A firm that fits out minehunting boats for navies needs a torpedo-shaped underwater vehicle. Sonar surveys leave contacts that someone must look at closely. The vehicle swims to a contact, stops, lights it and shows it live to a pilot on the boat. It then comes home, is hoisted aboard, recharged and sent out again. Expendable vehicles cost too much per contact.

The pilot must be able to hold the vehicle still, turn it on the spot, raise and lower it, and look around without turning it. If power fails, it must float up. Crews charge it and switch it on without opening the dry hull. It lives in salt water and on a wet deck, and takes knocks from both.

The maker is a marine-equipment firm with its own machining, sheet-metal, welding and assembly shops. It buys castings, mouldings, printed parts, composites, coatings, electronics and subsea connectors from regular suppliers.

| Item | Target or limit |
|---|---|
| Volume | 40 a year |
| Cost to make | €60,000 at most, with sensors; little money for tooling |
| Depth | 300 m, IP68 |
| Dive | 3 h at a mean draw of 350 W |
| Top speed | 6 knots |
| Distance from the boat, with live picture | 1.5 km |
| Camera view, hull still | 25° to each side, 40° up and down |
| Size over everything | 1,750 x 560 x 450 mm |
| Mass in air | 65 kg |
| Hoisting | level, from a shackle with an 8 mm pin; 1,100 N snatch, also on whatever a recovery hook catches |
| Without power | floats up |

The designer's answer:

**What 300 m and three hours demand**

- Pressure: 1,025 kg/m³ x 9.81 x 300 m = 3.0 MPa.
- Energy: 350 W x 3 h = 1,050 Wh. A 12S8P lithium-ion pack holds 43.2 V x 27 Ah = 1,166 Wh. Its 96 cells stand 16 x 6, which suits a hull of 230 mm diameter.
- Hoisting: 1,100 N is a snatch of twice the weight of a 56 kg vehicle.

**Hovering with a live picture**

| Choice | Taken | Rejected, and why |
|---|---|---|
| Link | 2 km optical tether, paid out from the tail | An acoustic link is too slow for live video |
| Manoeuvring | Two side pods, two vertical tunnels | One stern propeller with rudders has no grip at rest, and sits where the tether leaves |
| Body | Dry middle and nose, flooded tunnel sections | One long dry hull needs pressure-tight joints round two 112 mm pipes |
| Motors | Oil-filled, at sea pressure | A dry motor puts 3.0 MPa on its shaft seal and 3.0 x 78.5 mm² = 236 N on a 10 mm shaft |
| Outer shapes | Printed nylon | Cast skins need moulds for only 80 fairing halves a year |

Unequal pod thrust steers. The tunnels stand 1,019 mm apart and give heave and pitch. Nothing pushes sideways, so it holds still only with nose or tail to the current. The buyer has to be asked whether that will do; if not, it needs a cross tunnel.

**A hull that won't fold**

The hull is 6061-T6 with a 5.3 mm wall. Hoop stress is 3.0 x 115 / 5.3 = 65 MPa, against a yield of about 276. Buckling matters more: a long plain tube of this wall collapses near 2.0 MPa. Thick rings at the seams, under the lifting band and under the pylons break up the length. The longest bay, 207 mm, then buckles only near 18 MPa by the usual short-cylinder formula. The wall yields before that, at about 276 x 5.3 / 115 = 12.7 MPa.

The bulkheads are 16 mm plates over a radius of 92 mm at most. Simply supported, the centre sees 1.24 x 3.0 x (92/16)² = 123 MPa. Holes can locally double that to 246, near the yield of 276. Their edges have to be worked out, and every hull gets a pressure test.

Each joint has a 206 mm spigot and two O-rings of 3.5 mm cord. At depth the sea presses the joints shut with π x 103² x 3.0 = 100 kN, so the screws mainly carry hoisting and handling loads.

**Thrust, and looking around**

| Axis | Needs | Gets |
|---|---|---|
| Each pod | Half of 60 to 160 N estimated drag at 6 knots | 1.0 N m at 3,300 rpm = 346 W; about 59 N at that speed, estimated |
| Each tunnel | To overcome about 5 N of buoyancy and trim the pitch | 0.3 N m at 3,500 rpm = 110 W; ideal standing thrust about 60 N |
| Camera pan | About 50 g at 30 mm, even on its side: 0.015 N m | 0.2 N m, ±30° |
| Camera tilt | 10 g camera at 11 mm: 0.001 N m, plus its brackets | 0.27 N m through 66:44 teeth, ±45° |

All thrusters drive directly, without a reducer. Two 6900 bearings carry each shaft. The rear one takes the thrust, about 110 N standing against a static rating near 1.3 kN. A spring, piston and rolling diaphragm keep the oil 0.2 to 0.3 bar above the sea, so the lip seal can only weep outward. At the pods' peak of 1.15 N m the plain shaft sees 6 MPa; its cross hole multiplies that a few times, which stainless steel stands.

Both camera axes pass through the lens, close behind a 5 mm sapphire window. Turning the whole nose would need another large seal at full depth.

**Staying upright and coming up**

Foam in the top of both flooded sections and steel plates low in the nose put the centre of mass about 9 mm below that of buoyancy. This rights the vehicle with 56 x 9.81 x 0.0092 = 5.1 N m x sin(heel). In a turn on the spot the pod torques add: at 2.0 N m it heels 23°. The pilot's mixer therefore holds opposed torque to 25%, for 6°. The larger battery asked for below replaces low ballast, and so raises 0.7 kg by some 60 mm. That takes 0.7 x 9.81 x 0.06 = 0.4 N m and leaves 4.7, which still keeps the heel near 6°.

The control board's enable line holds the thruster supply closed. The pilot's stop or a watchdog drops it, and the vehicle rises. On a leak or a lost link the tunnels drive it up. There is no drop weight, so without power half a litre of leaked water, 5 N, sinks it. This stays open: it needs a drop weight, unless the buyer agrees to do without.

**Lifting at the balance point**

A hole of 8.5 mm takes the shackle at x 777, over the centre of mass. The bail for the recovery hook lies just aft. The hole is in a foot that is welded to a 4 mm stainless band, and the bail is welded to that foot. The hole overhangs the forward crown screws by 12 mm, so that pair carries 1,100 x 60 / 48 = 1,375 N.

**Materials and processes at 40 a year**

| Pieces | Material | Process, and what it asks |
|---|---|---|
| Hulls, bulkheads, nose, motor cases | 6061-T6 | Turned; round seal faces, seats milled afterwards |
| Pylon clamps, saddles | 6061-T6 | Milled from plate or flat bar |
| Trays, frames | 5052-H32 | Laser-cut and bent; one thickness |
| Links, bezels, trim and keel plates | 316 | Laser-cut; flat |
| Band, foot, bail | 316 | Cut, rolled or bent, then welded |
| Shafts, sleeves, bushes | 316 | Turned; shaft journals ground |
| Fairings, tail, tunnels, ducts, propellers | PA12 | Nylon powder printing; close bores drilled afterwards |
| Fins | PC | Milled from plate; flat, 6 mm |
| Compensator cups and pistons, fibre guide | Acetal | Turned |
| Lamp windows | Acrylic | Turned and polished |
| Camera cheeks and gears | Brass | Laser-cut or turned; teeth hobbed |

Printing needs no tools and lets one piece hold nozzle, guard and struts. Fairing halves, tail covers and side panels each serve two places. The M4 screws of thruster struts, side panels, tether can and tail cap bear on steel sleeves, so that creep can't loosen them. Zinc anodes protect the aluminium beside the stainless fasteners.

Sonar, transponder, echo sounder, camera, servos, compass, frameless motors, battery, connectors and tether pack are bought.

**Wires past two wet sections**

One trunk cable crosses the forward flooded section between penetrators. Each tunnel motor has a short whip with a latched socket. Each pod plugs into the hull as it is bolted on; the socket head floats 1.5 mm to find its plug. Water-blocked connectors keep a flooded motor from flooding the hull. The tether leaves over a bell mouth of 30 mm radius.

**Building and servicing**

1. Close, leak-test and fill the four motors.
2. Wire the tray, fix it in the joint ring and slide both hulls over it.
3. Fit links, band and pods, then slide in the battery from the front.
4. Build the forward tunnel section on its bulkheads, plug it in and bolt it to the hull.
5. Close the nose, draw a vacuum through its vent and watch it hold. Then add the fairings.
6. Close the hull with the aft tunnel section and test it in the same way through its own vent. Then add side panels with fins, covers and tail cap.

Charging and switching use a capped socket and a magnetic key in the forward bulkhead. The tail cap comes off for a new tether pack. Trim plates lie in the wet and are changed with the dry hull closed.

**Check against the brief**

The model below is still without the larger battery and the domed window that this table asks for. Both hold up its release, as do the line deflectors.

| Target | Verdict |
|---|---|
| 40 a year | Met: no made piece needs a cut mould or die; only the poured foam needs simple formers |
| Cost | Not costed: all pieces and hours must be priced before release. Printed nylon, shared pieces, flat laser parts and bought sensors serve it |
| 300 m, IP68 | To be tested. Foam is the lowest-rated item, at 360 m |
| 3 h at 350 W | Missed with a cold or aged pack. A new one at its rated capacity holds 1,166 Wh against 1,050, but cold water and ageing can use up the 11% margin. Two more rows of cells, 12S9P, must bring it to 1,166 x 9/8 = 1,312 Wh, which may lose 20%; whether a cold, aged pack loses more is to be tested. For the two rows, 38 mm of room ahead of the boards and 0.7 kg less ballast have to be found. Behind the longer pack the boards have 326 mm for their 322, so boards and looms need a new layout. At full pod current, 19 A, the present 27 Ah last 1.4 h |
| 6 knots | To be tested. At the top drag estimate it reaches only about 5.4. Tow the first one: above 2 x 59 = 118 N it needs stronger pod motors, with propellers to suit |
| 1.5 km | Met on the way out: at 300 m depth it takes 1.53 km of the 2 km tether. If more pays out on the way home, it runs short; a longer pack or reeling in from the boat has to be worked out |
| View 25° and 40° | Missed for the middle of the picture. The camera turns 30° and 45°, but the flat window bends its view: asin(sin 30° / 1.34) = 22° and asin(sin 45° / 1.34) = 32° in water. Only the picture's outer part looks further. The port's rim also cuts off part of the picture at full tilt, and more with both axes at their ends. A dome centred on the camera's axes must replace the flat window, so that 30° and 45° hold in water too. Its strength at 3.0 MPa and against knocks, the camera's focus and a port wide enough for the picture have to be worked out |
| Size | Met: 1,580 x 507 x 404 mm, over deflector screws, fins and bail |
| Mass 65 kg | To be weighed. Nominal 50 kg; with all fittings and ballast about 56 |
| 1,100 N snatch | Missed at the line deflectors, elsewhere to be tested. A 2.5 mm band would yield beside the forward crown screws at an estimated 1.15 times that load, too little above a deck crew. The band is therefore 4 mm thick, for about 1.15 x (4/2.5)² = 2.9 times in bending. A hook at the bail's aft corner bends it with an estimated 16 N m. In a 10 mm bar that would be 160 MPa against a yield of 205. The bail is therefore a 12 mm bar, for about 205 / 160 x (12/10)³ = 2.2 times. The thicker pair weighs 0.5 kg more, so the trim stacks hold only two plates each. Proof-load the first one. A hook on a line deflector gives at least 1,100 x 205 / 8 = 28 N m. Pulled upward, its 4 x 12 mm strip, which stands on edge, sees about 290 MPa against a yield near 190; pulled outward, 880. It needs a shape that sheds hooks; ducts and fins are still to be worked out |
| Level hoist, 8 mm pin | Hole met: 8.5 mm. Balance to be confirmed after trimming |
| Floats up | To be tested. About 5 N light by estimate, but displacement is uncertain by more than that. Weigh the first in a tank before its keel plates are bonded in |
| Salt water, knocks | Not shown: the anodes' life and the blows that fins, ducts and sonar head stand need sums, then trials |
| Light on the contact | Six lamps; their reach in murky water is to be worked out |

design.py (build123d, millimetres) builds the pieces and their assembly, and ends with product, the parts list, where each made piece names the folder of its shop programs. Part 1 of 4:

FILE: design.py
"""X is the station aft of the nose tip, port is -y. Hull pieces are built on the hull's axis at their stations.
Clock angles run about that axis: 0 starboard, 90 top, 180 port, 270 keel.
A profile or outline is a list of corners; a third number rounds that corner."""
from dataclasses import dataclass, replace
from math import acos, atan2, copysign, cos, degrees, dist, pi, radians, sin, tan

from build123d import *


PITCH = {2: 0.4, 3: 0.5, 4: 0.7, 5: 0.8, 6: 1, 8: 1.25}  # ISO 261 coarse threads
CLEARANCE = {2: 2.4, 3: 3.4, 4: 4.5, 5: 5.5, 6: 6.6}  # ISO 273 medium holes
PILOT = {2.9: 2.3, 4.2: 3.3, 4.8: 3.8}  # for thread-forming screws in nylon
SIDES = (-1, 1)
SLEEVE_D, SLEEVE_BORE, SLEEVE_FLANGE_D, SLEEVE_FLANGE_T, LONG_SLEEVE, SHORT_SLEEVE = 6.95, 4.8, 12, 1, 33, 13
SLEEVE_SLIP, SLEEVE_BONDED, SLEEVE_WELL = 7, 7.2, 12.6  # its hole, drilled or as printed, and the room for its flange


def polar(r, angle):
    return r * cos(radians(angle)), r * sin(radians(angle))


def facing(origin, out, x_dir=(1, 0, 0)):
    """A place whose z axis points along out."""
    return Plane(origin, x_dir, out).location


def radial(x, clock, r):
    return facing((x, *polar(r, clock)), (0, *polar(1, clock)))


def axial(x, y, z, way):
    return facing((x, y, z), (way, 0, 0), (0, 1, 0))


def lifted(places, height):
    return [place * Pos(0, 0, height) for place in places]


def grid(xs, ys):
    return [(x, y) for x in xs for y in ys]


def both(v):
    return -v, v


@dataclass
class Holes:
    """Like holes. Each place lies in a mouth and looks out of it; depth is that of the full diameter or the thread."""
    places: list
    d: float
    depth: float
    pitch: float = 0
    through: bool = False
    steps: tuple = ()  # counterbores: (diameter, depth), the widest first
    lead_in: float = 0  # chamfer for an O-ring, on the second step or else at the mouth
    reamed: bool = False

    @property
    def core(self):
        return round(self.d - self.pitch, 2)

    @property
    def drilled(self):
        return self.depth + (0 if self.through else 1.6 * self.pitch)


def tapped(places, d, depth, **more):
    return Holes(places, d, depth, PITCH[d], **more)


class Fold:
    """Sheet of one thickness, bent along path: the corners (x, z) of its underside. y runs along the bends."""
    K = 0.38

    def __init__(self, path, thickness):
        self.path, self.thickness, self.radius = path, thickness, thickness
        self.headings = [degrees(atan2(b[1] - a[1], b[0] - a[0])) for a, b in zip(path, path[1:])]
        self.angles = [(b - a + 180) % 360 - 180 for a, b in zip(self.headings, self.headings[1:])]
        backs = [0, *((self.radius + thickness * (a > 0)) * tan(radians(abs(a) / 2)) for a in self.angles), 0]
        self.legs, self.planes, start = [], [], 0
        for k, heading in enumerate(self.headings):
            end = start + dist(path[k], path[k + 1]) - backs[k] - backs[k + 1]
            c, s = polar(1, heading)
            shift = backs[k] - start
            self.legs.append((start, end))
            self.planes.append(Plane((path[k][0] + c * shift, 0, path[k][1] + s * shift), (c, 0, s), (-s, 0, c)))
            start = end + radians(abs([*self.angles, 0][k])) * (self.radius + self.K * thickness)
        self.length = start

    def flat(self, leg, x, z):
        """Where the point (x, z) of a leg lies along the blank."""
        return self.planes[leg].to_local_coords(Vector(x, 0, z)).X


# Hull
LENGTH, HULL_R = 1580, 115
NOSE_END, FAIRING_END, BULKHEAD_END, MID_SEAM, HULL_END, TAIL_END = 275, 447, 512, 735, 1265, 1535
BORE_R, RIB_R, RIB_RAMP = 109.7, 100, 18  # thin wall with ring frames
SEAL_R, SPIGOT_R, SPIGOT_BORE_R, SPIGOT = 103, 102.96, 92, 32  # 206 H8/f7 joints
MOUTH_STEP = 1  # a hull's mouth is wider at its screw holes, so that the O-rings pass them untouched
GROOVE_W, GROOVE_R = 4.8, 100.2  # for O-rings 200 x 3.5
PLATE = 16  # pressure bulkheads
SEAT_R, SKIN_R, SEAM = 111, 111.2, 0.3  # seat of the fairings, their inside, the gap at their ends
JOINT_LAND = 4
RING_FRONT, RING_BACK = MID_SEAM - JOINT_LAND / 2, MID_SEAM + JOINT_LAND / 2
NOSE_SPIGOT, NOSE_FACE, TAIL_FACE, LIP_FRONT = 237, 283, 1280, 433
NOSE_GROOVES, FORWARD_GROOVES, AFT_GROOVES = (242.5, 250), (529, 537), (1246, 1255)
RING_GROOVES = tuple(MID_SEAM + d for d in (-17, -9, 9, 17))
SIX_CLOCKS = range(30, 360, 60)
PRY_CLOCKS, PRY_L, PRY_W, PRY_DEPTH = (75, 255), 18, 6, 5  # two blades turned in these slots part a joint


def grooves(middles, r=SPIGOT_R, floor=GROOVE_R, width=GROOVE_W):
    return [p for x in middles for p in ((x - width / 2, r), (x - width / 2, floor), (x + width / 2, floor), (x + width / 2, r))]


def pry_slots(x, r):
    return [radial(x, clock, r) for clock in PRY_CLOCKS]


def socket(x, way):
    """The bore at a hull's end, from its mouth inward, with a lead-in for the O-rings."""
    return [(x, SEAL_R + 0.9), (x + way * 2.5, SEAL_R), (x + way * (SPIGOT + 2), SEAL_R)]


def stepped_socket(x, screw_x, way):
    """The same where radial screws pass: its lead-in lies behind their holes."""
    wide = SEAL_R + MOUTH_STEP
    return [(x, wide + 0.5), (x + way, wide), (screw_x + way * 3.5, wide), (screw_x + way * 6, SEAL_R)]


def stepped_spigot(x, screw_x, way):
    return [(x, SPIGOT_R + MOUTH_STEP), (screw_x + way * 3, SPIGOT_R + MOUTH_STEP), (screw_x + way * 4, SPIGOT_R)]


# Nose
TIP_R, CONE_ANGLE, CONE_WALL, TIP_WALL, TIP_INSIDE_R = 47, 45, 22, 17, 49
NOSE_BORE_R, SHOULDER_X, SHOULDER_R = 109, 64, 60  # the shoulder holds the lamps and the tray
PORT_X, PORT_R, PORT_D, PORT_RISE, PORT_DEPTH = 34, 81, 40, 13, 26  # a well's depth counts from its inner lip
LAMP_CLOCKS, LAMP_SPLAY = (90, 156, 204, 270, 336, 24), 15  # the six beams meet on the camera's axis from 0.4 m on
WINDOW_D, WINDOW_T, WINDOW_SEAL, APERTURE_D, LAMP_DEPTH = 26, 9, 3.5, 20, 39.5
EYE_D, EYE_PITCH = 46, 0.75  # the middle port takes a ring M46 x 0.75
EYE_FACE, EYE_WINDOW_D, EYE_WINDOW_T, EYE_APERTURE_D, EYE_LEDGE, EYE_FLARE_R = 5.2, 42, 5, 36, 1.3, 27
FLUTE_CLOCKS, FLUTE_R, FLUTE_DEPTH, FLUTE_L = (59, 121, 239, 301), 45, 3, 110
BEZEL_T, BEZEL_LAND = 1.5, 3.5
SMALL_GROOVE_W, SMALL_GROOVE_DEPTH = 2, 1.2  # for O-rings of 1.5 cord
LAMP_BOARD_D, LAMP_SCREW_Y, LAMP_WIRE_X = 19.4, 7, 6
NOSE_SCREW_X, NOSE_SCREW_SINK, NOSE_SCREW_CLOCKS = 259, 6, (15, 57, 123, 165, 195, 237, 303, 345)
SONAR_X, SONAR_D, SONAR_SEAT, SONAR_TOP, SONAR_BOTTOM, COLLAR_D = 224, 96, 113, 122, 162, 100


def on_cone(clock, splay, toward):
    """A place on the nose cone that looks forward, splay degrees off the hull's axis toward that clock angle."""
    ahead, out = polar(1, splay)
    sight, outward = Vector(-ahead, *polar(out, toward)), Vector(0, *polar(1, clock))
    return facing((PORT_X, *polar(PORT_R, clock)), sight, outward - sight * outward.dot(sight))


def port(clock):
    """The two lamps of a side are parallel."""
    return on_cone(clock, LAMP_SPLAY, 90 * round(clock / 90)) * Pos(0, 0, PORT_RISE)


PORTS, BEZEL_POINTS = [port(c) for c in LAMP_CLOCKS], [polar(WINDOW_D / 2 + BEZEL_LAND, a) for a in (0, 120, 240)]
WINDOW_FACE = PORT_DEPTH + 0.2
WINDOW_SEAT, EYE_SEAL, EYE_SEAT = WINDOW_FACE + WINDOW_T, EYE_FACE + 2.7, EYE_FACE + EYE_WINDOW_T
CONE_INSIDE = round(TIP_R - CONE_WALL / cos(radians(CONE_ANGLE)))
NOSE_OUTSIDE = [(0, TIP_R, 50), (HULL_R - TIP_R, HULL_R, 35), (NOSE_END - 0.5, HULL_R), (NOSE_END, HULL_R - 0.5)]
NOSE_INSIDE = [(0, EYE_D / 2), *grooves([EYE_FACE - 0.8], EYE_D / 2, EYE_D / 2 + 0.3, 2)[:3], (EYE_FACE + 0.2, EYE_WINDOW_D / 2 + 0.6), (EYE_FACE + 0.8, EYE_WINDOW_D / 2),
               *grooves([EYE_SEAL], EYE_WINDOW_D / 2, EYE_WINDOW_D / 2 + SMALL_GROOVE_DEPTH, SMALL_GROOVE_W),
               (EYE_SEAT, EYE_WINDOW_D / 2), (EYE_SEAT, EYE_APERTURE_D / 2), (EYE_SEAT + EYE_LEDGE, EYE_APERTURE_D / 2), (TIP_WALL, EYE_FLARE_R),
               (TIP_WALL, TIP_INSIDE_R), (SHOULDER_X, SHOULDER_R), (SHOULDER_X, SHOULDER_X + CONE_INSIDE),
               (RIB_R - CONE_INSIDE, RIB_R), (119 - CONE_INSIDE, NOSE_BORE_R), (186, NOSE_BORE_R), (186 + RIB_RAMP, RIB_R), (NOSE_SPIGOT - 1, RIB_R), (NOSE_SPIGOT - 1, SEAL_R),
               *stepped_socket(NOSE_END, NOSE_SCREW_X, -1)[::-1]]
EYE_RING = ([(0.5, EYE_D / 2 - 0.5), (1, EYE_D / 2), (EYE_FACE - 0.5, EYE_D / 2), (EYE_FACE, EYE_D / 2 - 0.5)],
            [(0.5, EYE_WINDOW_D / 2), (EYE_FACE - 0.5, EYE_APERTURE_D / 2 + 0.5), (EYE_FACE, EYE_APERTURE_D / 2 + 0.5)])  # flared out of the camera's view
SPANNER_SLOT_W, SPANNER_SLOT_X = 3, 1.7
BEZEL_TAPS = tapped([p * Pos(*xy, -PORT_DEPTH) for p in PORTS for xy in BEZEL_POINTS], 3, 7.5)
LAMP_TAPS = tapped([p * Pos(0, y, -LAMP_DEPTH) for p in PORTS for y in both(LAMP_SCREW_Y)], 2, 7, through=True)
NOSE_SCREWS = [radial(NOSE_SCREW_X, c, HULL_R) for c in NOSE_SCREW_CLOCKS]
NOSE_HOLES = [Holes(PORTS, 0, LAMP_DEPTH, steps=((PORT_D, PORT_DEPTH), (WINDOW_D, WINDOW_SEAT), (APERTURE_D, LAMP_DEPTH)), lead_in=0.6),
              Holes([p * Pos(LAMP_WIRE_X, 0, -LAMP_DEPTH) for p in PORTS], 7, 6, through=True),
              BEZEL_TAPS,
              Holes(NOSE_SCREWS, CLEARANCE[5], 12, through=True, steps=((13, NOSE_SCREW_SINK),)),
              Holes([radial(SONAR_X, 270, HULL_R)], 16, 16, 1.5, True, ((30, HULL_R - SONAR_SEAT),))]

# Camera mount and nose tray
# Both axes pass through the lens, close behind the window, so that the camera sees out with both at the ends of their ranges.
# The tilt servo stands further aft on the yoke, and turns the camera by a pinion and a toothed sector. The clearance of its screws sets the mesh.
CAMERA_X, PAN_X, PAN_RANGE, TILT_RANGE = 20, 2, 30, 45  # the tilt axis, and the pan axis aft of it
LENS_FRONT, LENS_D, CAMERA_FRONT, CAMERA_BACK, CAMERA_W = -6, 12, 3, 19, 16  # aft of the tilt axis
SERVO_FRONT, SERVO_BACK, SERVO_W, SERVO_H, HUB_D, HUB_H = -4.5, 19.5, 12, 17, 10, 4
SERVO_SCREWS, HUB_SCREWS, CAMERA_SCREWS = grid((5, 16), both(3.5)), grid((0,), both(3)), grid((8, 12.5), (0,))
TRAY_T, BRACKET_T, YOKE_T, YOKE_Z, PIVOT_D, PIVOT_L = 3, 2, 3, -23, 2, 5
MODULE, PRESSURE_ANGLE, BACKLASH, SECTOR_TEETH, SECTOR_KEPT, PINION_TEETH, PINION_T = 0.5, 20, 0.05, 66, 21, 44, 3
PINION_X, SECTOR_ANGLE = MODULE * (SECTOR_TEETH + PINION_TEETH) / 2, 180 * SECTOR_KEPT / SECTOR_TEETH
FORK_Y = CAMERA_W / 2 + BRACKET_T + 0.3
TILT_Y, PAN_SHELF_Z, NOSE_TRAY_Z = FORK_Y + HUB_H, YOKE_Z - HUB_H - SERVO_H - TRAY_T, -72
# The compass stands on a mast of the tray, 360 from the battery and 160 from the nearest thruster.
MAST_X, COMPASS_Z, COMPASS_W, COMPASS_H, COMPASS_SCREWS = 190, 15, 24, 9, grid(both(8), (0,))
NOSE_TRAY = Fold([(TIP_WALL + 3, PAN_SHELF_Z), (SHOULDER_X, PAN_SHELF_Z), (SHOULDER_X, NOSE_TRAY_Z), (MAST_X, NOSE_TRAY_Z), (MAST_X, COMPASS_Z + COMPASS_W / 2)], TRAY_T)
NOSE_TRAY_SCREWS = grid(both(38), (-58.5,))
NOSE_TRAY_TAPS = tapped([axial(SHOULDER_X, *at, 1) for at in NOSE_TRAY_SCREWS], 4, 8.2)
NOSE_FLOOR = NOSE_FACE - PLATE

# Trim plates, stacked low on the bulkheads: face, way, count. They lie in the wet, and are set with the hull closed
# With the lower fairing or cover off, a spanner reaches their hexagon screws beside the tunnel, and a stack comes out downward with its screws in it.
# Three plates take M5 x 30, and one takes M5 x 16
TRIM_R, TRIM_W, TRIM_TOP, TRIM_T, TRIM_SCREWS = 101, 116, -62, 8, grid(both(46), (-76,))
TRIM_STACKS = ((FAIRING_END, -1, 2), (TAIL_FACE, 1, 2))
# In sea water it floats nearly level, about 5 N light, and its centre of mass lies 9 under that of buoyancy.
# Foam in the top of both flooded sections and keel plates bonded into the bottom of the nose right it with 5.1 N m x sin(heel)
FORWARD_FLOAT, TAIL_FLOAT = (298, 431), (1296, 1520)
FLOAT_Z, FLOAT_WING_Y, FLOAT_WING_Z, FLOAT_GAP = 58, 72, 22, 4
KEEL_X, KEEL_TOP, KEEL_T, KEEL_PLATES = 105, -85, 16, 3

# Flooded sections
FORWARD_TUNNEL_X, AFT_TUNNEL_X = 347, 1366
TUNNEL_R, TUNNEL_WALL, MOUTH_R, MOUTH_Z = 53, 3, 59, 86
GRILLE_PITCH, GRILLE_BAR, GRILLE_DEPTH = 14, 2, 6
FRAME_T, FRAME_Y, FRAME_FLANGE, FRAME_H = 4, 59, 29, 80
FRAME_BOLT_Y, FRAME_BOLT_Z, TUNNEL_SCREW_X, WEB_SCREW_Z = 78, 26, 38, 28
FRAME_BOLTS = grid(both(FRAME_BOLT_Y), both(FRAME_BOLT_Z))
BLOCK_W, BLOCK_BOLT_Z, BLOCK_SCREW_Z = 16, 14, 30  # blocks on the nose bulkhead take the core frames' screws from the side
BLOCK_BOLTS = grid(both(FRAME_Y - BLOCK_W / 2), both(BLOCK_BOLT_Z))
# The screws of grille and struts look out to the sides, past the bulkheads: with the fairings off, grille, propeller and motor come out upward
TUNNEL_MOTOR_Z, STRUT_ANGLES, STRUT_CHORD, STRUT_W, STRUT_SINK = -80, (60, 120, 240, 300), 22, 10, 0.5
GRILLE_SCREW_ANGLES, GRILLE_SCREW_Z = (60, 240), 93
TONGUE_SCREW_XS, TONGUE_CLOCK, TONGUE_SINK = (290, 356, 422), 5.5, 1.8
FAIRING_SCREW_X, FAIRING_SCREW_CLOCKS = 441, (5, 45, 135, 175)
FLOOD_SLOT_X, FLOOD_SLOT_CLOCKS = 414, (73, 107)
TRUNK_AT, FIBRE_AT, DEPTH_AT, ANODE_AT = (-62, 51), (-40, 48), (38, 58), (0, 62)  # y, z on the bulkheads
NOSE_VENT_AT, NOSE_ANODE_AT, DIODE_AT, WHIP_Y, WHIP_Z = (56, 56), (-56, -60), (30, -20), 45, -16
CAN_FRONT, PENETRATOR_H, NECK, ANODE_T = 1445, 14, 16, 8  # an anode reaches bare metal through its screw, in a masked thread
CORE_FRAME = Fold([(NOSE_FACE, 0), (FAIRING_END, 0), (FAIRING_END, FRAME_FLANGE)], FRAME_T)
TAIL_FRAME = Fold([(TAIL_FACE, FRAME_FLANGE), (TAIL_FACE, 0), (CAN_FRONT, 0), (CAN_FRONT, FRAME_FLANGE)], FRAME_T)

# Thrusters: x runs from the housing's front face toward the propeller, the leads leave toward +y
SHAFT_D, BEARING_D, BEARING_W, LIP_SEAL_W = 10, 22, 6, 7  # bearing 6900 and lip seal 10 x 22 x 7
JOURNAL_D, TRACK_D, FLOATING_SEAT_D = 10.005, 9.95, 22.03  # k5 journals; the rear bearing takes the thrust in an H7 seat, the front one floats
CLIP_T, CLIP_GROOVE_W, SHAFT_GROOVE_D, BORE_GROOVE_D = 1, 1.1, 9.6, 23  # circlips DIN 471 10 x 1 and DIN 472 22 x 1
DIAPHRAGM_X, WALL_X, FRONT_BEARING_X, STRUT_X, LEAD_X, STACK_X = 11, 15, 20, 20, 35, 46
LEAD_CLOCK, END_WINDING, CAP_SPIGOT, CAP_PILOT, FINE_PITCH = 70, 4, 14.5, 6.5, 1
WAVE_WASHER_OD, WAVE_WASHER_ID, WAVE_WASHER_T, WAVE_WASHER_HIGH = 21.6, 17.8, 0.3, 1.2  # preloads the bearings
ROTOR_OVERHANG, COLLAR, FILL_SINK = 2, 1.5, 2.6  # the rotor stops on a collar at its aft end, away from the Hall board
# A spring presses a piston into a rolling diaphragm, and holds the oil 0.3 bar above the sea when full and 0.2 when empty.
# Its stroke is 13% of the oil, and it can go back by SWELL as the oil warms. It is drawn full and has no joint
ROLL_T, ROLL_W, PISTON_L, SPRING_POCKET, SWELL, SPRING_D = 0.6, 3, 12, 5, 4, 20
# Spring, piston and diaphragm sit in an acetal cup that a pin keeps from turning; the dome's rim slides on the cup's flange, and touches no rubber.
# The flange stops on the housing, so that the depth of one recess sets the squeeze of the diaphragm's bead, 20%
CUP_WALL, CUP_PLAY, CUP_FLANGE_T, CUP_FLANGE_W, CUP_LIP, CUP_PIN_D, CUP_PIN_L, CUP_NOTCH_W = 1.9, 0.1, 3, 5.3, 1.2, 2, 5, 2.3
BEAD_H, BEAD_W, RECESS_DEPTH, RECESS_W = 2, 1.8, 1.6, 3.8
DOME_RIM, BEAD_FLOOR = DIAPHRAGM_X - CUP_FLANGE_T, DIAPHRAGM_X + RECESS_DEPTH
SPANNER_D, SPANNER_DEPTH, MOTOR_ANODE_D, MOTOR_ANODE_T, MOTOR_ANODE_SINK = 4, 4, 14, 6, 1.2
# Connectors: PEEK moulded round eight solid pins, so that neither oil nor water passes them, mated or not
# Two O-rings on a plug's nose seal in the socket's mouth, and keep the sea from the contacts.
SHANK_D, CONNECTOR_D, CONNECTOR_LUG, PLUG_NOSE_D, PLUG_NOSE_L, PLUG_NOSE_SEALS = 14, 18, 13, 13, 10, (3.2, 6.6)
PLUG_FLAT, PLUG_SHANK, PLUG_FLANGE, PLUG_H, PLUG_SEALS, PLUG_SCREWS = 0.3, 7, 4.5, 8, (3.2,), [(CONNECTOR_LUG, 0)]
PLUG_LEAD_IN = 1.3  # leads the O-ring in at the bore's sides too, where the round housing falls away
# What closes a hole of the hull stands on a metal base, with two O-rings and two screws.
HULL_FLAT, BASE_SHANK, BASE_FLANGE, BASE_SEALS, BASE_SCREWS = 0.5, 15, 3, (9, 4), grid((CONNECTOR_LUG,), both(3.5))
# A pod socket's head floats on a rubber neck, which is 1.2 longer than it sits and presses it onto the plug's shoulder with about 55 N.
SOCKET_HEAD_L, SOCKET_NECK_D, SOCKET_FLOAT = 15, 12, 1.5
# A whip leaves its penetrator and its socket sideways, each by an elbow.
WHIP_D, ELBOW_D, ELBOW_L, WHIP_PENETRATOR_H, CABLE_SOCKET_L = 6, 8, 13, 17, 29
POD_PITCH, TUNNEL_PITCH = 88, 48  # of the propellers
HUB_R, HUB_L, PIN_D, PIN_L = 13, 24, 3, 20
# A propeller is bonded onto a steel bush. The locknut, at 5 N m, draws the bush onto the shaft's cone; the pin lies clear of its slot's floor, and only drives
BUSH_D, BUSH_FLANGE_D, BUSH_FLANGE_T, BUSH_NECK_D, BUSH_PROUD = 14, 22, 1.5, 8.2, 0.2
CONE_START, CONE_END, NUT_D, PIN_SLOT_W, PIN_SLOT_DEPTH = 19.5, 22, 8, 3.2, 5.2


@dataclass
class Thruster:
    r: float  # outside
    stator: float
    stack: float
    gap_d: float
    rotor_bore: float
    dome: float
    cap: float
    rings: tuple  # grooves round the housing
    cap_outside: tuple
    stroke: float  # of the compensator
    spring: tuple  # the station of its seat in the cup, wire, active coils, free length
    spanner: tuple  # station and radius of the dome's holes for a pin spanner
    lug: float  # the plug's lug points aft at 0 and forward at 180

    def __post_init__(self):
        self.length = STACK_X + self.stack + 20
        self.end = self.length + self.cap
        self.thread, self.pilot, self.dome_thread = self.stator + 2, self.stator + 5, self.stator + 6
        self.rotor = STACK_X - ROTOR_OVERHANG, STACK_X + self.stack + ROTOR_OVERHANG
        self.rear_bearing = self.end - 17
        self.hub, self.pin = self.end + 2, self.end + 5
        self.tip = self.hub + HUB_L + 13
        self.seal = self.length - CAP_PILOT / 2
        self.bore = self.thread / 2 - 4
        self.crown = WALL_X - self.stroke - ROLL_T
        self.skirt = self.crown - PISTON_L
        self.spring_l = round(self.skirt + SPRING_POCKET - self.spring[0], 1)
        self.lead_r = self.stator / 2 - 5.5
        self.plug = radial(LEAD_X, 0, self.r - PLUG_FLAT) * Rot(0, 0, self.lug)


POD = Thruster(32, 50, 36, 35, 26, 39, 41, (6, 80, 89), ((0, 31.5), (0.5, 32), (14, 32, 4), (26, 22), (37, 22), (41, 16)), 10, (-31, 1.6, 7, 58), (-22, 30), 0)
TUNNEL = Thruster(26, 40, 24, 25, 17, 20, 20, (), ((0, 25.5), (0.5, 26), (9, 26, 6), (20, 15)), 8, (-15, 1.3, 4, 38), (-4, 26), 180)
POD_X, POD_Y = 1043, 184
POD_SOCKET_H = POD_Y - (POD.r - PLUG_FLAT + PLUG_H) - (HULL_R - HULL_FLAT)
STRUT_SEAT = TUNNEL.r - STRUT_SINK + LONG_SLEEVE
CLAMP_XS, CLAMP_W, CLAMP_R, PYLON_H, SLIT = (1055, 1105), 12, 35, 30, 4
FOOT_CLOCK, FOOT_R, PINCH_Y, TIE_Y, TIE_Z, TIE_SINK = 14, 122, 41, 54, 8.5, 4
KEY_CLOCK, KEY_SEAT = 50, 34.5  # a screw through each clamp clocks the pod, sets its station and bonds it to the hull
PYLON_TIP = 975
DUCT_FRONT, DUCT_BACK, DUCT_R, DUCT_BORE_R = 1167, 1236, 68, 57
LUG_X, LUG_R = 1256, 62
GUARD_X, GUARD_PITCH, GUARD_BARS, GUARD_BAR = 1170, 13.5, 7, 1.8
GUARD_DEPTH, GUARD_EDGE, GUARD_TAPER = 10, 1, 2  # the bars are vanes, deep along the flow
PANEL_R, DEFLECTOR_X, DEFLECTOR_T, DEFLECTOR_W = 104, 1404, 4, 12

# Forward bulkhead, links, band
STUB_X, STUB_D, STUB_SEAT, STUB_TOP = 478, 56, 111, 148
VENT_X, VENT_D, VENT_SEAT, FLUSH_SEAT, SWITCH_D, SOUNDER_D = 473, 30, 113, 107, 26, 34
VENT_FLANGE, VENT_SCREWS = 4, grid(both(12.2), (0,))
CHARGE_CLOCK = 315
HULL_SCREW_X, HULL_SCREW_SINK = 520, 5
LINK_L, LINK_W, LINK_T, LINK_SEAT, LINK_SCREWS = 46, 11, 3, 113, (-17, -7.5, 7.5, 17)
BAND_X, BAND_W, BAND_T, BAND_END = 813, 70, 4, 26
BAND_R = HULL_R + BAND_T
PAD_R, PAD_TOE_R, PAD_SCREW_X, PAD_TOE = 122, 133, 24, 22
BAIL_D, BAIL_BEND_R, BAIL_FOOT_T, BAIL_FOOT_TOP, BAIL_FRONT, BAIL_BACK = 12, 20, 8, 130, 791, 877
BAIL_Z = BAIL_FOOT_TOP + BAIL_D / 2
BAIL_PATH = [(834, BAIL_Z), (BAIL_BACK, BAIL_Z, BAIL_BEND_R), (BAIL_BACK, 201, BAIL_BEND_R), (BAIL_FRONT, 191, BAIL_BEND_R), (BAIL_FRONT, BAIL_Z, BAIL_BEND_R), (833, BAIL_Z)]
ARM_TOP, HOIST_EYE, HOIST_EYE_D = 138, (777, 129.5), 8.5  # a shackle in this hole, over the centre of mass, hoists it level

# Tail
TAIL_SKIN = [(HULL_END + 1, HULL_R), (1480, HULL_R, 380), (TAIL_END, 100)]
COVER_SCREW_X, COVER_SCREW_CLOCKS = 1272, (54, 126)
FLANGE_BOLT_R, FLANGE_BOLT_CLOCKS = 107.4, (18, 49, 131, 162, 198, 229, 311, 342)  # a driver passes beside the tunnel
FIN_CLOCK, FIN_T, FIN_ROOT, FIN_SPAN, FIN_EDGE_R = 41, 6, 80, 302, 2
FIN_CLOCKS = (FIN_CLOCK, 180 - FIN_CLOCK, 180 + FIN_CLOCK, 360 - FIN_CLOCK)
FIN_OUTLINE = [(1288, FIN_ROOT, 14), (1288, 116, 40), (1398, FIN_SPAN, 85), (TAIL_END - SEAM, FIN_SPAN, 4), (TAIL_END - SEAM, FIN_ROOT, 4)]
RIB_XS, RIB_T = (1314, 1368, 1422, 1476), 8  # ribs of the side panels, from fin root to fin root
FIN_SCREWS = grid(RIB_XS, (93,))
BULB_X, BULB_SPAN, BULB_L, BULB_R, BULB_CONE, BULB_SCREW_X, BULB_SINK = 1479, 268, 102, 17, 22, 22, 7
PANEL_FRONT, PANEL_WALL, PANEL_SCREW_XS, PANEL_SEAT, RAIL_T = 1305, 3, RIB_XS[::2], FRAME_Y + FRAME_T + LONG_SLEEVE, 13
CAN_R, CAN_WALL, CAN_FLOOR, PACK_L, PACK_CORE_R = 74, 3.5, 4, 100, 25
CAN_BACK, PRINT_GAP = CAN_FRONT + CAN_FLOOR + PACK_L, 0.5  # between two printed pieces
SOCKET_D, SOCKET_L, SOCKET_PAD, SOCKET_SCREWS, BOOT_D, BOOT_L = 14, 20, 6, grid(both(11.5), (0,)), 10, 12
FIBRE_SOCKET = facing((CAN_FRONT - SOCKET_PAD, *FIBRE_AT), (-1, 0, 0), (0, FIBRE_AT[1], -FIBRE_AT[0]))
CAP_WALL, CAP_SCREW_R, END_WALL = 3, 86, 12
INSERT_D, INSERT_L, INSERT_FLANGE_D, INSERT_FLANGE_T = 5.6, 9, 8, 1  # the cap comes off for every new pack, so its screws run in steel inserts
KEY_W, KEY_H, NOTCH_W, NOTCH_CLOCKS = 4, 2.5, 26, (45, 225)  # the can's key and finger notches
FIBRE_BEND_R, THROAT_R, GUIDE_FLANGE_R, GUIDE_FLANGE_T, GUIDE_SEAT = 30, 7, 50, 3, LENGTH - 11
GUIDE_R, GUIDE_SCREWS = THROAT_R + FIBRE_BEND_R + 1, [axial(GUIDE_SEAT - GUIDE_FLANGE_T, *polar(44, c), -1) for c in (90, 210, 330)]
AXIS_Z = FIN_SPAN * sin(radians(FIN_CLOCK)) + 1.45  # the lower fins' rounded tips touch the floor
DEFLECTOR = Fold([(LUG_X - 8, POD_Y + LUG_R), (LUG_X + 15, POD_Y + LUG_R), (DEFLECTOR_X - 15, PANEL_R), (DEFLECTOR_X + 8, PANEL_R)], DEFLECTOR_T)

# Tray, battery and boards
TRAY_FRONT, TRAY_BACK, TRAY_Z, TRAY_W, TRAY_H = 531, 1256, -68, 126, 22
MAIN_TRAY = Fold([(-TRAY_W / 2, TRAY_H), (-TRAY_W / 2, 0), (TRAY_W / 2, 0), (TRAY_W / 2, TRAY_H)], TRAY_T)
TRAY_TOP = TRAY_Z + TRAY_T
SADDLE_XS, SADDLE_T, SADDLE_W, SADDLE_SCREW_Y, SADDLE_CLOCKS = (537, 762, 1249), 12, 110, 40, (260, 280)
SADDLE_R = SPIGOT_BORE_R - 0.05
PACK_FRONT, CELL_D, CELL_L, CELL_PITCH, CELL_ROWS, CELL_COLUMNS, HOLDER_T, RAIL_H = 548, 18.4, 65, 19, 16, 6, 8, 4
BATTERY_L, BATTERY_W, BMS_L = CELL_ROWS * CELL_PITCH + 2, CELL_COLUMNS * CELL_PITCH + 2, 12
BATTERY_H = RAIL_H + CELL_L + 2 * HOLDER_T
# The battery slides out forward under the deck: two screws hold its flange on the front saddle, and two pins enter the stop aft.
BATTERY_SCREWS, BATTERY_FLANGE_T, BATTERY_PINS, BATTERY_PIN_D = grid(both(22), (-76,)), 4, grid(both(25), (11,)), 6
STOP_X, STOP_W, STOP_H = PACK_FRONT + BATTERY_L + BMS_L + 0.5 + SADDLE_T / 2, 92, 18
DECK_BACK, DECK_T, DECK_Z, DECK_H = 850, 2, TRAY_TOP + BATTERY_H + 1, 79
DECK = Fold([(-TRAY_W / 2, -DECK_H), (-TRAY_W / 2, 0), (TRAY_W / 2, 0), (TRAY_W / 2, -DECK_H)], DECK_T)
DECK_SCREW_XS, DECK_SCREW_Z = range(PACK_FRONT + 10, DECK_BACK, 94), TRAY_Z + 16
DECK_TAPS = tapped([facing((x, side * TRAY_W / 2, DECK_SCREW_Z), (0, side, 0)) for side in SIDES for x in DECK_SCREW_XS], 3, TRAY_T + 0.5, through=True)
STANDOFF_L, STANDOFF_D, BOARD_T, BOARD_INSET = 10, 4.2, 1.6, 4.5
CONVERTER_X, CONVERTER_Y, CONVERTER_L, CONVERTER_W, CONVERTER_H = 1204, -32, 60, 48, 26
CONVERTER_SCREWS = grid(both(20), (0,))
TIE_MOUNT_H, TIE_XS, TIE_LANES = 3.5, (745, 840), (-40, -18, 8, 36)  # signals to port, power to starboard
PROBES = [Pos(x, 0, 0.08 - r) for x, r in ((170, NOSE_BORE_R), (576, BORE_R), (1015, BORE_R), (1195, BORE_R))]  # leak probes, on the keel of each bay


@dataclass
class Board:
    length: float
    width: float
    seats: list  # the middle of each copy, on the underside of the sheet that carries it

    @property
    def holes(self):
        return grid(both(self.length / 2 - BOARD_INSET), both(self.width / 2 - BOARD_INSET))

    @property
    def posts(self):
        return [(x + a, y + b, z) for x, y, z in self.seats for a, b in self.holes]

    @property
    def places(self):
        return [Pos(x, y, z + STANDOFF_L) for x, y, z in self.seats]


NOSE_BOARD = Board(84, 66, [(138, 0, NOSE_TRAY_Z)])
CONTROL_BOARD = Board(136, 54, [(630, -28, DECK_Z)])
POWER_BOARD = Board(130, 104, [(950, 0, TRAY_Z)])
FUSE_PEG = (-30.6, 28.75)
DRIVER_BOARD = Board(96, 52, [(1092, -27, TRAY_Z), (1092, 27, TRAY_Z), (612, 28, DECK_Z), (1193, 27, TRAY_Z)])
POSTS = [post for board in (NOSE_BOARD, CONTROL_BOARD, POWER_BOARD, DRIVER_BOARD) for post in board.posts]

# Turned hull pieces: outside and inside, each from front to back
NOSE_BULKHEAD = ([(NOSE_SPIGOT, SPIGOT_R - 0.7), (NOSE_SPIGOT + 1.5, SPIGOT_R), *grooves(NOSE_GROOVES), *stepped_spigot(NOSE_END, NOSE_SCREW_X, -1)[::-1],
                  (NOSE_END, SEAT_R), (NOSE_FACE, SEAT_R)],
                 [(NOSE_SPIGOT, 88), (NOSE_FLOOR, 88, 2), (NOSE_FLOOR, 0), (NOSE_FACE, 0)])
FORWARD_BULKHEAD = ([(LIP_FRONT, SEAT_R), (FAIRING_END, SEAT_R), (FAIRING_END, HULL_R), (BULKHEAD_END, HULL_R), *stepped_spigot(BULKHEAD_END, HULL_SCREW_X, 1),
                     *grooves(FORWARD_GROOVES), (BULKHEAD_END + SPIGOT - 1.5, SPIGOT_R), (BULKHEAD_END + SPIGOT, SPIGOT_R - 0.7)],
                    [(LIP_FRONT, SEAL_R), (FAIRING_END, SEAL_R, 2), (FAIRING_END, 0), (FAIRING_END + PLATE, 0), (FAIRING_END + PLATE, SPIGOT_BORE_R, 2),
                     (BULKHEAD_END + SPIGOT - 1, SPIGOT_BORE_R), (BULKHEAD_END + SPIGOT, SPIGOT_BORE_R + 1)])
BATTERY_HULL = ([(BULKHEAD_END, HULL_R - 0.3), (BULKHEAD_END + 0.3, HULL_R), (RING_FRONT - 0.3, HULL_R), (RING_FRONT, HULL_R - 0.3)],
                [*stepped_socket(BULKHEAD_END, HULL_SCREW_X, 1), socket(BULKHEAD_END, 1)[-1], (BULKHEAD_END + 52, BORE_R),
                 (RING_FRONT - 52, BORE_R), *socket(RING_FRONT, -1)[::-1]])
JOINT_RING = ([(RING_FRONT - SPIGOT, SPIGOT_R - 0.7), (RING_FRONT - SPIGOT + 1.5, SPIGOT_R), *grooves(RING_GROOVES[:2]), (RING_FRONT, SPIGOT_R),
               (RING_FRONT, HULL_R - 0.3), (RING_BACK, HULL_R - 0.3), (RING_BACK, SPIGOT_R), *grooves(RING_GROOVES[2:]),
               (RING_BACK + SPIGOT - 1.5, SPIGOT_R), (RING_BACK + SPIGOT, SPIGOT_R - 0.7)],
              [(RING_FRONT - SPIGOT, SPIGOT_BORE_R + 1), (RING_FRONT - SPIGOT + 1, SPIGOT_BORE_R),
               (RING_BACK + SPIGOT - 1, SPIGOT_BORE_R), (RING_BACK + SPIGOT, SPIGOT_BORE_R + 1)])
BAND_RIB_END, PYLON_RIB = BAND_X + BAND_W / 2 - 2, (CLAMP_XS[0] - 2, CLAMP_XS[1] + CLAMP_W + 2)
AFT_HULL = ([(RING_BACK, HULL_R - 0.3), (RING_BACK + 0.3, HULL_R), (HULL_END - 0.3, HULL_R), (HULL_END, HULL_R - 0.3)],
            [*socket(RING_BACK, 1), (RING_BACK + SPIGOT + 9, RIB_R), (BAND_RIB_END, RIB_R), (BAND_RIB_END + RIB_RAMP, BORE_R),
             (PYLON_RIB[0] - RIB_RAMP, BORE_R), (PYLON_RIB[0], RIB_R), (PYLON_RIB[1], RIB_R), (PYLON_RIB[1] + RIB_RAMP, BORE_R),
             (HULL_END - 52, BORE_R), *socket(HULL_END, -1)[::-1]])
AFT_BULKHEAD = ([(HULL_END - 26, SPIGOT_R - 0.7), (HULL_END - 24.5, SPIGOT_R), *grooves(AFT_GROOVES), (HULL_END, SPIGOT_R), (HULL_END, SEAT_R), (TAIL_FACE, SEAT_R)],
                [(HULL_END - 26, SPIGOT_BORE_R + 1), (HULL_END - 25, SPIGOT_BORE_R), (TAIL_FACE - PLATE, SPIGOT_BORE_R, 2), (TAIL_FACE - PLATE, 0), (TAIL_FACE, 0)])

# Holes of the hull. No screw goes through into the dry room.
WHIP_SEATS = [facing((x, way * WHIP_Y, WHIP_Z), (way, 0, 0), (0, 0, -1)) for x, way in ((FAIRING_END, -1), (TAIL_FACE, 1))]


def penetrations(x, way, *spots):
    """M10 x 1 seats for penetrators."""
    return Holes([axial(x, *at, way) for at in spots], 10, PLATE + 0.5, 1, True)


def connector_holes(seats, depth, screws, thread_depth, lead_in=0.8):
    """The bore for a connector's shank, and the blind threads for the screws in its lug."""
    return [Holes(seats, SHANK_D, depth, through=True, lead_in=lead_in, reamed=True), tapped([p * Pos(*at) for p in seats for at in screws], 3, thread_depth)]


NOSE_BULKHEAD_HOLES = [tapped(lifted(NOSE_SCREWS, SPIGOT_R + MOUTH_STEP - HULL_R), 5, 10.3),
                       tapped([axial(NOSE_FACE, *at, 1) for at in (*BLOCK_BOLTS, NOSE_ANODE_AT)], 5, 10.5),
                       penetrations(NOSE_FACE, 1, TRUNK_AT), Holes([axial(NOSE_FACE, *NOSE_VENT_AT, 1)], 12, PLATE + 0.5, 1.5, True)]
HULL_SCREWS = [radial(HULL_SCREW_X, c, HULL_R) for c in SIX_CLOCKS]
FAIRING_SCREWS = [radial(FAIRING_SCREW_X, c + half, HULL_R) for half in (0, 180) for c in FAIRING_SCREW_CLOCKS]
DIODE, DIODE_TAB, DIODE_L = axial(FAIRING_END + PLATE, *DIODE_AT, 1), 2.7, 18  # the bulkhead takes its 5 W while charging
FORWARD_BULKHEAD_HOLES = [tapped(lifted(HULL_SCREWS, SPIGOT_R + MOUTH_STEP - HULL_R), 5, 7.3),
                          tapped(lifted(FAIRING_SCREWS, SEAT_R - HULL_R), 4, 8.5, through=True),
                          tapped([axial(FAIRING_END, *at, -1) for at in (*FRAME_BOLTS, ANODE_AT, *TRIM_SCREWS)], 5, 10.5),
                          penetrations(FAIRING_END, -1, TRUNK_AT, DEPTH_AT), *connector_holes(WHIP_SEATS[:1], PLATE + 0.5, BASE_SCREWS, 6),
                          tapped([DIODE], 3, 6.5),
                          Holes([radial(STUB_X, 90, HULL_R)], 16, 24, 1.5, True, ((STUB_D + 1, HULL_R - STUB_SEAT),)),
                          Holes([radial(VENT_X, 180, HULL_R)], 12, 24, 1.5, True, ((VENT_D + 1, HULL_R - VENT_SEAT),)),
                          Holes([radial(VENT_X, 0, HULL_R)], 12, 24, 1.5, True, ((SWITCH_D + 1, HULL_R - FLUSH_SEAT),)),
                          Holes([radial(STUB_X, 270, HULL_R)], 12, 24, 1.5, True, ((SOUNDER_D + 1, HULL_R - FLUSH_SEAT),)),
                          Holes([radial(VENT_X, CHARGE_CLOCK, HULL_R)], 12, 24, 1.5, True, ((SWITCH_D + 1, HULL_R - FLUSH_SEAT),))]
LINKS = [radial(MID_SEAM, c, LINK_SEAT) for c in SIX_CLOCKS]
PAD_SCREWS = [radial(BAND_X + x, c, HULL_R) for c in (0, 180, -PAD_TOE, 180 + PAD_TOE) for x in both(PAD_SCREW_X)]
CROWN_SCREWS = [radial(BAND_X + x, 90 + c, HULL_R) for c in both(5.5) for x in both(PAD_SCREW_X)]  # take the bail's pull into the ring frame
FOOT_SCREWS = [radial(x + CLAMP_W / 2, side + c, HULL_R) for side in (180, 0) for x in CLAMP_XS for c in both(FOOT_CLOCK)]
FLANGE_BOLTS = [axial(HULL_END, *polar(FLANGE_BOLT_R, c), 1) for c in FLANGE_BOLT_CLOCKS]
COVER_SCREWS = [radial(COVER_SCREW_X, c + half, HULL_R) for half in (0, 180) for c in COVER_SCREW_CLOCKS]
POD_SOCKETS = [radial(POD_X + LEAD_X, c, HULL_R - HULL_FLAT) for c in (180, 0)]
BATTERY_HULL_HOLES = [Holes(HULL_SCREWS, CLEARANCE[5], 13, through=True, steps=((10, HULL_SCREW_SINK),)),
                      tapped([p * Pos(x, 0, 0) for p in LINKS for x in LINK_SCREWS[:2]], 4, 6.1)]
AFT_HULL_HOLES = [tapped([p * Pos(x, 0, 0) for p in LINKS for x in LINK_SCREWS[2:]], 4, 6.1),
                  tapped(PAD_SCREWS + CROWN_SCREWS + FOOT_SCREWS, 6, 9.5), tapped(FLANGE_BOLTS, 4, 11.5),
                  *connector_holes(POD_SOCKETS, 16, BASE_SCREWS, 6)]
NOSE_PRY, FORWARD_PRY, MID_PRY, AFT_PRY = (pry_slots(*at) for at in ((NOSE_END, SEAT_R), (BULKHEAD_END, HULL_R), (MID_SEAM, HULL_R), (HULL_END, SEAT_R)))
JOINT_RING_HOLES = [Holes([radial(SADDLE_XS[1], c, SPIGOT_R) for c in SADDLE_CLOCKS], CLEARANCE[4], 12, through=True, steps=((8, 5),))]

AFT_BULKHEAD_HOLES = [Holes(lifted(FLANGE_BOLTS, TAIL_FACE - HULL_END), CLEARANCE[4], TAIL_FACE - HULL_END + 0.5, through=True),
                      tapped(lifted(COVER_SCREWS, SEAT_R - HULL_R), 4, 9.5),
                      tapped([axial(TAIL_FACE, *at, 1) for at in (*FRAME_BOLTS, ANODE_AT, *TRIM_SCREWS)], 5, 10.5),
                      *connector_holes(WHIP_SEATS[1:], PLATE + 0.5, BASE_SCREWS, 6),
                      Holes([axial(TAIL_FACE, *FIBRE_AT, 1)], 16, PLATE + 0.5, 1.5, True)]  # an LC plug passes M16

# Pins of the plugs, from pin 1 on
BUS_PINS = ("+12V", "GND", "BUS_A", "BUS_B")
SONAR_PINS, CAMERA_PINS = ("+12V", "GND", "SONAR_A", "SONAR_B"), (*BUS_PINS, "VIDEO_A", "VIDEO_B")
TRUNK_PINS = (*CAMERA_PINS, "SONAR_A", "SONAR_B", "LAMP", "LEAK")
CONVERTER_PINS = (*SONAR_PINS, "VIDEO_A", "VIDEO_B", "LINK_TX", "LINK_RX")
CONTROL_PINS, RESERVE_PINS = ("+12V", "GND", "RUN", "VOLTS", "CMD1", "CMD2", "CMD3", "CMD4"), ("RESERVE_12V", "GND")  # in one plug
FEED_PINS = ("+48V", "GND", "GND", "+48V", "GND", "CMD")
MOTOR_PINS = ("PHASE_U", "PHASE_V", "PHASE_W", "GND", "HALL_U", "HALL_V", "HALL_W", "HALL_3V3")
LAMP_PINS = ("A", "M1", "M1", "M2", "M2", "K")
DEPTH_PINS, LEAK_PINS, KEY_PINS = ("+3V3", "SCL", "SDA", "GND"), ("LEAK", "GND"), ("KEY", "GND")


def trace(corners, closed=False):
    """The path through corners as (point, radius): radius 0 for a line to that point, positive for an arc that turns left."""
    path = []
    for k, corner in enumerate(corners):
        if len(corner) == 2 or not (closed or 0 < k < len(corners) - 1):
            path.append((corner[:2], 0))
            continue
        here = Vector(corner[:2])
        before, after = ((Vector(c[:2]) - here).normalized() for c in (corners[k - 1], corners[(k + 1) % len(corners)]))
        back = corner[2] / tan(radians(before.get_angle(after)) / 2)
        start, end = here + before * back, here + after * back
        path += [((start.X, start.Y), 0), ((end.X, end.Y), copysign(corner[2], after.cross(before).Z))]
    return path


def chain(path):
    edges = []
    for (a, _), (b, r) in zip(path, path[1:]):
        a, b = Vector(a), Vector(b)
        if r:
            rise = r - copysign((r * r - (b - a).length ** 2 / 4) ** 0.5, r)
            edges.append(Edge.make_three_point_arc(a, (a + b) / 2 + (b - a).normalized().cross(Vector(0, 0, rise)), b))
        elif (b - a).length > 1e-6:
            edges.append(Edge.make_line(a, b))
    return Wire(edges)


def outline(corners):
    path = trace(corners, closed=True)
    face = Face(chain([*path, path[0]]))
    return face if face.normal_at().Z > 0 else -face


def section(outside, inside=None):
    """The corners of a turned piece's half section."""
    return [*outside, *(inside or [(outside[0][0], 0), (outside[-1][0], 0)])[::-1]]


def turn(outside, inside=None, mode=Mode.ADD):
    """Revolves a profile (x, r) about x."""
    revolve(outline(section(outside, inside)), Axis.X, mode=mode)


def turn_upright(outside, inside=None, mode=Mode.ADD):
    """Revolves a profile (z, r) about z."""
    revolve(Plane.ZX * outline(section(outside, inside)), Axis.Z, mode=mode)


def drill(*patterns):
    for holes in patterns:
        wall, top = [], 0.5
        for d, depth in holes.steps:
            wall, top = [*wall, (top, d / 2), (-depth, d / 2)], -depth
        if holes.d:
            wall += [(top, holes.d / 2), (-holes.depth, holes.d / 2)]
        if holes.lead_in:
            k = 2 * bool(holes.steps)
            z, r = wall[k]
            wall[k:k + 1] = [(z, r + holes.lead_in + max(z, 0)), (min(z, 0) - holes.lead_in, r)]
        if holes.d and not holes.through:
            wall += [(-holes.depth, holes.core / 2), (-holes.drilled, holes.core / 2), (-holes.drilled - 0.3 * holes.core, 0)]
        hole = Solid.revolve(Plane.ZX * outline(section(wall)), 360, Axis.Z)
        add([place * hole for place in holes.places], mode=Mode.SUBTRACT)


def posts(places, d, low, high, mode=Mode.ADD):
    """A cylinder at each place, from low to high along its z axis."""
    with Locations(*lifted(places, (low + high) / 2)):
        Cylinder(d / 2, high - low, mode=mode)


def block(xs, ys, zs, mode=Mode.ADD):
    with Locations(tuple(sum(v) / 2 for v in (xs, ys, zs))):
        Box(*(abs(v[1] - v[0]) for v in (xs, ys, zs)), mode=mode)


def spots(points, z=0):
    return [Pos(x, y, z) for x, y in points]


def pierce(points, d):
    with Locations(*points):
        Circle(d / 2, mode=Mode.SUBTRACT)


def connector_outline(room=0):
    """A connector's flange with its lug."""
    with BuildSketch() as shape:
        with Locations((CONNECTOR_D / 4, 0)):
            SlotOverall(1.5 * CONNECTOR_D + 2 * room, CONNECTOR_D + 2 * room)
    return shape.face()


def turned(profile, holes=(), link_seats=False, pry=(), flats=()):
    with BuildPart() as piece:
        turn(*profile)
        for seat in flats:
            extrude(seat * connector_outline(0.5), 2, mode=Mode.SUBTRACT)
        if pry:
            with BuildSketch(*pry):
                SlotOverall(PRY_L, PRY_W, rotation=90)
            extrude(amount=PRY_DEPTH, both=True, mode=Mode.SUBTRACT)
        if link_seats:
            with BuildSketch(*LINKS):
                SlotOverall(LINK_L + 1, LINK_W + 1)
            extrude(amount=5, mode=Mode.SUBTRACT)
        drill(*holes)
    return piece.part


def plate(blank, thickness):
    with BuildPart() as piece:
        extrude(blank, thickness)
    return piece.part


def bent(blank, fold):
    """A blank, folded leg by leg."""
    strip = lambda a, b: blank.face() & outline([(a, -2000), (b, -2000), (b, 2000), (a, 2000)])
    with BuildPart() as piece:
        for (start, end), plane in zip(fold.legs, fold.planes):
            extrude(plane * strip(start, end), fold.thickness, dir=plane.z_dir)
        for (_, end), plane, angle in zip(fold.legs, fold.planes, fold.angles):
            zone = strip(end, end + 0.1).bounding_box()
            cut_end = Plane.YZ.offset(end) * outline([(zone.min.Y, 0), (zone.max.Y, 0), (zone.max.Y, fold.thickness), (zone.min.Y, fold.thickness)])
            centre = plane.from_local_coords((end, 0, fold.thickness + fold.radius if angle > 0 else -fold.radius))
            revolve(plane * cut_end, Axis(centre, plane.y_dir * -angle), abs(angle))
    return piece.part


# Pressure hull

def make_nose_shell():
    with BuildPart() as shell:
        turn(NOSE_OUTSIDE, NOSE_INSIDE)
        posts([on_cone(c, CONE_ANGLE, c) * Pos(0, 0, FLUTE_R - FLUTE_DEPTH) * Rot(90, 90, 0) for c in FLUTE_CLOCKS], 2 * FLUTE_R, *both(FLUTE_L / 2), Mode.SUBTRACT)
        drill(*NOSE_HOLES, LAMP_TAPS, NOSE_TRAY_TAPS)
    return shell.part


def make_nose_bulkhead():
    return turned(NOSE_BULKHEAD, NOSE_BULKHEAD_HOLES, pry=NOSE_PRY)


def make_forward_bulkhead():
    return turned(FORWARD_BULKHEAD, FORWARD_BULKHEAD_HOLES, pry=FORWARD_PRY)


def make_battery_hull():
    return turned(BATTERY_HULL, BATTERY_HULL_HOLES, link_seats=True)


def make_joint_ring():
    return turned(JOINT_RING, JOINT_RING_HOLES, link_seats=True, pry=MID_PRY)


def make_aft_hull():
    return turned(AFT_HULL, AFT_HULL_HOLES, link_seats=True, flats=POD_SOCKETS)


def make_aft_bulkhead():
    return turned(AFT_BULKHEAD, AFT_BULKHEAD_HOLES, pry=AFT_PRY)


def joint_link_blank():
    with BuildSketch() as blank:
        SlotOverall(LINK_L, LINK_W)
        pierce(grid(LINK_SCREWS, (0,)), CLEARANCE[4])
    return blank.sketch


def make_joint_link():
    return plate(joint_link_blank(), LINK_T)


# Nose

def window_profile():
    r = WINDOW_D / 2 - 0.05
    return [(0, r - 0.5), (0.5, r), *grooves([WINDOW_SEAL], r, WINDOW_D / 2 - SMALL_GROOVE_DEPTH, SMALL_GROOVE_W), (WINDOW_T - 0.3, r), (WINDOW_T, r - 0.3)], None


def make_port_window():
    return turned(window_profile())


def make_camera_ring():
    with BuildPart() as ring:
        turn(*EYE_RING)
        block((0, SPANNER_SLOT_X), both(EYE_D), both(SPANNER_SLOT_W / 2), Mode.SUBTRACT)
    return ring.part


def bezel_blank():
    with BuildSketch() as blank:
        Circle(PORT_D / 2 - 0.25)
        Circle(APERTURE_D / 2, mode=Mode.SUBTRACT)
        pierce(BEZEL_POINTS, CLEARANCE[3])
    return blank.sketch


def make_port_bezel():
    return plate(bezel_blank(), BEZEL_T)


def make_sonar_collar():
    """Fairs the round hull to the flat top of the sonar head. It stays clear of the head, so that the head's seal seats."""
    bottom = 0.4 - SONAR_TOP
    with BuildPart() as collar:
        turn_upright([(bottom, COLLAR_D / 2), (-90, COLLAR_D / 2)], [(bottom, 15), (-90, 15)])
        turn([(-COLLAR_D, HULL_R), (COLLAR_D, HULL_R)], mode=Mode.SUBTRACT)
    return collar.part


def nose_tray_blank():
    shelf, down = (lambda x: NOSE_TRAY.flat(0, x, PAN_SHELF_Z)), (lambda z: NOSE_TRAY.flat(1, SHOULDER_X, z))
    along, up = (lambda x: NOSE_TRAY.flat(2, x, NOSE_TRAY_Z)), (lambda z: NOSE_TRAY.flat(3, MAST_X, z))
    with BuildSketch() as blank:
        side = [(0, 9, 3), (shelf(56), 24), (down(-52), 24), (down(-52), 44, 4), (down(-65), 44, 4), (down(-65), 30), (along(76), 30), (along(92), 41, 10),
                (along(182), 41, 5), (along(182), 14), (NOSE_TRAY.length, 14, 3)]
        add(outline([*side, *((x, -y, *r) for x, y, *r in side[::-1])]))
        pierce([(shelf(CAMERA_X + PAN_X + x), y) for x, y in SERVO_SCREWS], CLEARANCE[2])
        pierce([(down(z), y) for y, z in NOSE_TRAY_SCREWS], CLEARANCE[4])
        pierce([(along(x), y) for x, y, _ in NOSE_BOARD.posts], STANDOFF_D)
        pierce([(up(COMPASS_Z + z), y) for y, z in COMPASS_SCREWS], CLEARANCE[3])
    return blank.sketch


def make_nose_tray():
    return bent(nose_tray_blank(), NOSE_TRAY)


TILT_SERVO = facing((PINION_X, TILT_Y, 0), (0, -1, 0), (0, 0, -1))
PIVOTS = Holes([facing((0, side * (FORK_Y + YOKE_T), 0), (0, side, 0)) for side in SIDES], PIVOT_D + 0.03, YOKE_T + 0.2, through=True)
PIVOT_DRILL = PIVOT_D + 0.05  # cleans both sintered holes in line


def make_pan_yoke():
    """A fork that leans forward into the window's flare, and a wall for the tilt servo. Its origin is on the tilt axis."""
    floor, outer, wall = YOKE_Z + YOKE_T, FORK_Y + YOKE_T, TILT_Y + SERVO_H
    front, back = PINION_X - SERVO_W / 2, PINION_X + SERVO_W / 2
    prong = outline([(-3, 3, 2.9), (-3, -12, 4), (5.5, floor), (13, floor), (13, -17), (3, -10, 5), (3, 3, 2.9)])
    with BuildPart() as yoke:
        with BuildSketch(Plane.XY.offset(YOKE_Z)):
            add(outline([(5.5, -outer), (13, -outer), (13, 7, 3), (back, 22, 4), (back, wall + YOKE_T), (front, wall + YOKE_T), (5.5, outer)]))
            with Locations((PAN_X + 2, 0)):
                SlotOverall(HUB_D + 5, HUB_D + 1)
        extrude(amount=YOKE_T)
        for y in (-FORK_Y, outer):
            extrude(Plane.XZ.offset(-y) * prong, YOKE_T)
        block((front, back), (wall, wall + YOKE_T), (floor, -1))
        block((PAN_X - HUB_D, PAN_X + 2.5), both(HUB_D / 2 + 1), (YOKE_Z + BRACKET_T, floor), Mode.SUBTRACT)
        posts(spots([(PAN_X + x, y) for x, y in HUB_SCREWS]), CLEARANCE[2], YOKE_Z, floor, Mode.SUBTRACT)
        posts([TILT_SERVO * at for at in spots(SERVO_SCREWS, -SERVO_H)], CLEARANCE[2], -YOKE_T, 0, Mode.SUBTRACT)
        drill(PIVOTS)
    return yoke.part


PIVOT_BORE = Holes([Pos(0, 0, BRACKET_T)], PIVOT_D - 0.02, BRACKET_T + 0.2, through=True, reamed=True)


def camera_arm_blank():
    with BuildSketch() as blank:
        add(outline([(-4, -4, 3.9), (16.5, -4, 3), (16.5, 4, 3), (-4, 4, 3.9)]))
        pierce(CAMERA_SCREWS, CLEARANCE[2])
    return blank.sketch


def make_camera_arm():
    with BuildPart() as arm:
        extrude(camera_arm_blank(), BRACKET_T)
        drill(PIVOT_BORE)
    return arm.part


def tip_radius(teeth):
    return MODULE * (teeth / 2 + 1)


def tooth_gaps(teeth):
    """The gaps of an involute spur gear that has a tooth on x."""
    pitch = MODULE * teeth / 2
    roll = lambda r: acos(pitch * cos(radians(PRESSURE_ANGLE)) / r)
    involute = lambda r: tan(roll(r)) - roll(r)
    half = lambda r: degrees((pi * MODULE / 2 + BACKLASH) / (2 * pitch) + involute(r) - involute(pitch))
    left, right = ([polar(r, side * half(r)) for r in (pitch - 1.25 * MODULE, pitch, pitch + 1.1 * MODULE)] for side in SIDES)
    with BuildSketch() as gap:
        with BuildLine():
            ThreePointArc(*left)
            Line(left[-1], right[-1])
            ThreePointArc(*right[::-1])
            Line(right[0], left[0])
        make_face()
    return [Rot(0, 0, (k + 0.5) * 360 / teeth) * gap.face() for k in range(teeth)]


def tilt_sector_blank():
    r = tip_radius(SECTOR_TEETH)
    with BuildSketch() as blank:
        side = [(-4, 4, 3.9), (4 / tan(radians(SECTOR_ANGLE)), 4, 1), polar(2 * r, SECTOR_ANGLE)]
        add(outline([*side, *((x, -y, *rounding) for x, y, *rounding in side[::-1])]))
        Circle(r, mode=Mode.INTERSECT)
        pierce(CAMERA_SCREWS, CLEARANCE[2])
    return blank.sketch


def make_tilt_sector():
    with BuildPart() as wheel:
        extrude(tilt_sector_blank(), BRACKET_T)
        extrude(tooth_gaps(SECTOR_TEETH), BRACKET_T, dir=(0, 0, 1), mode=Mode.SUBTRACT)
        drill(PIVOT_BORE)
    return wheel.part
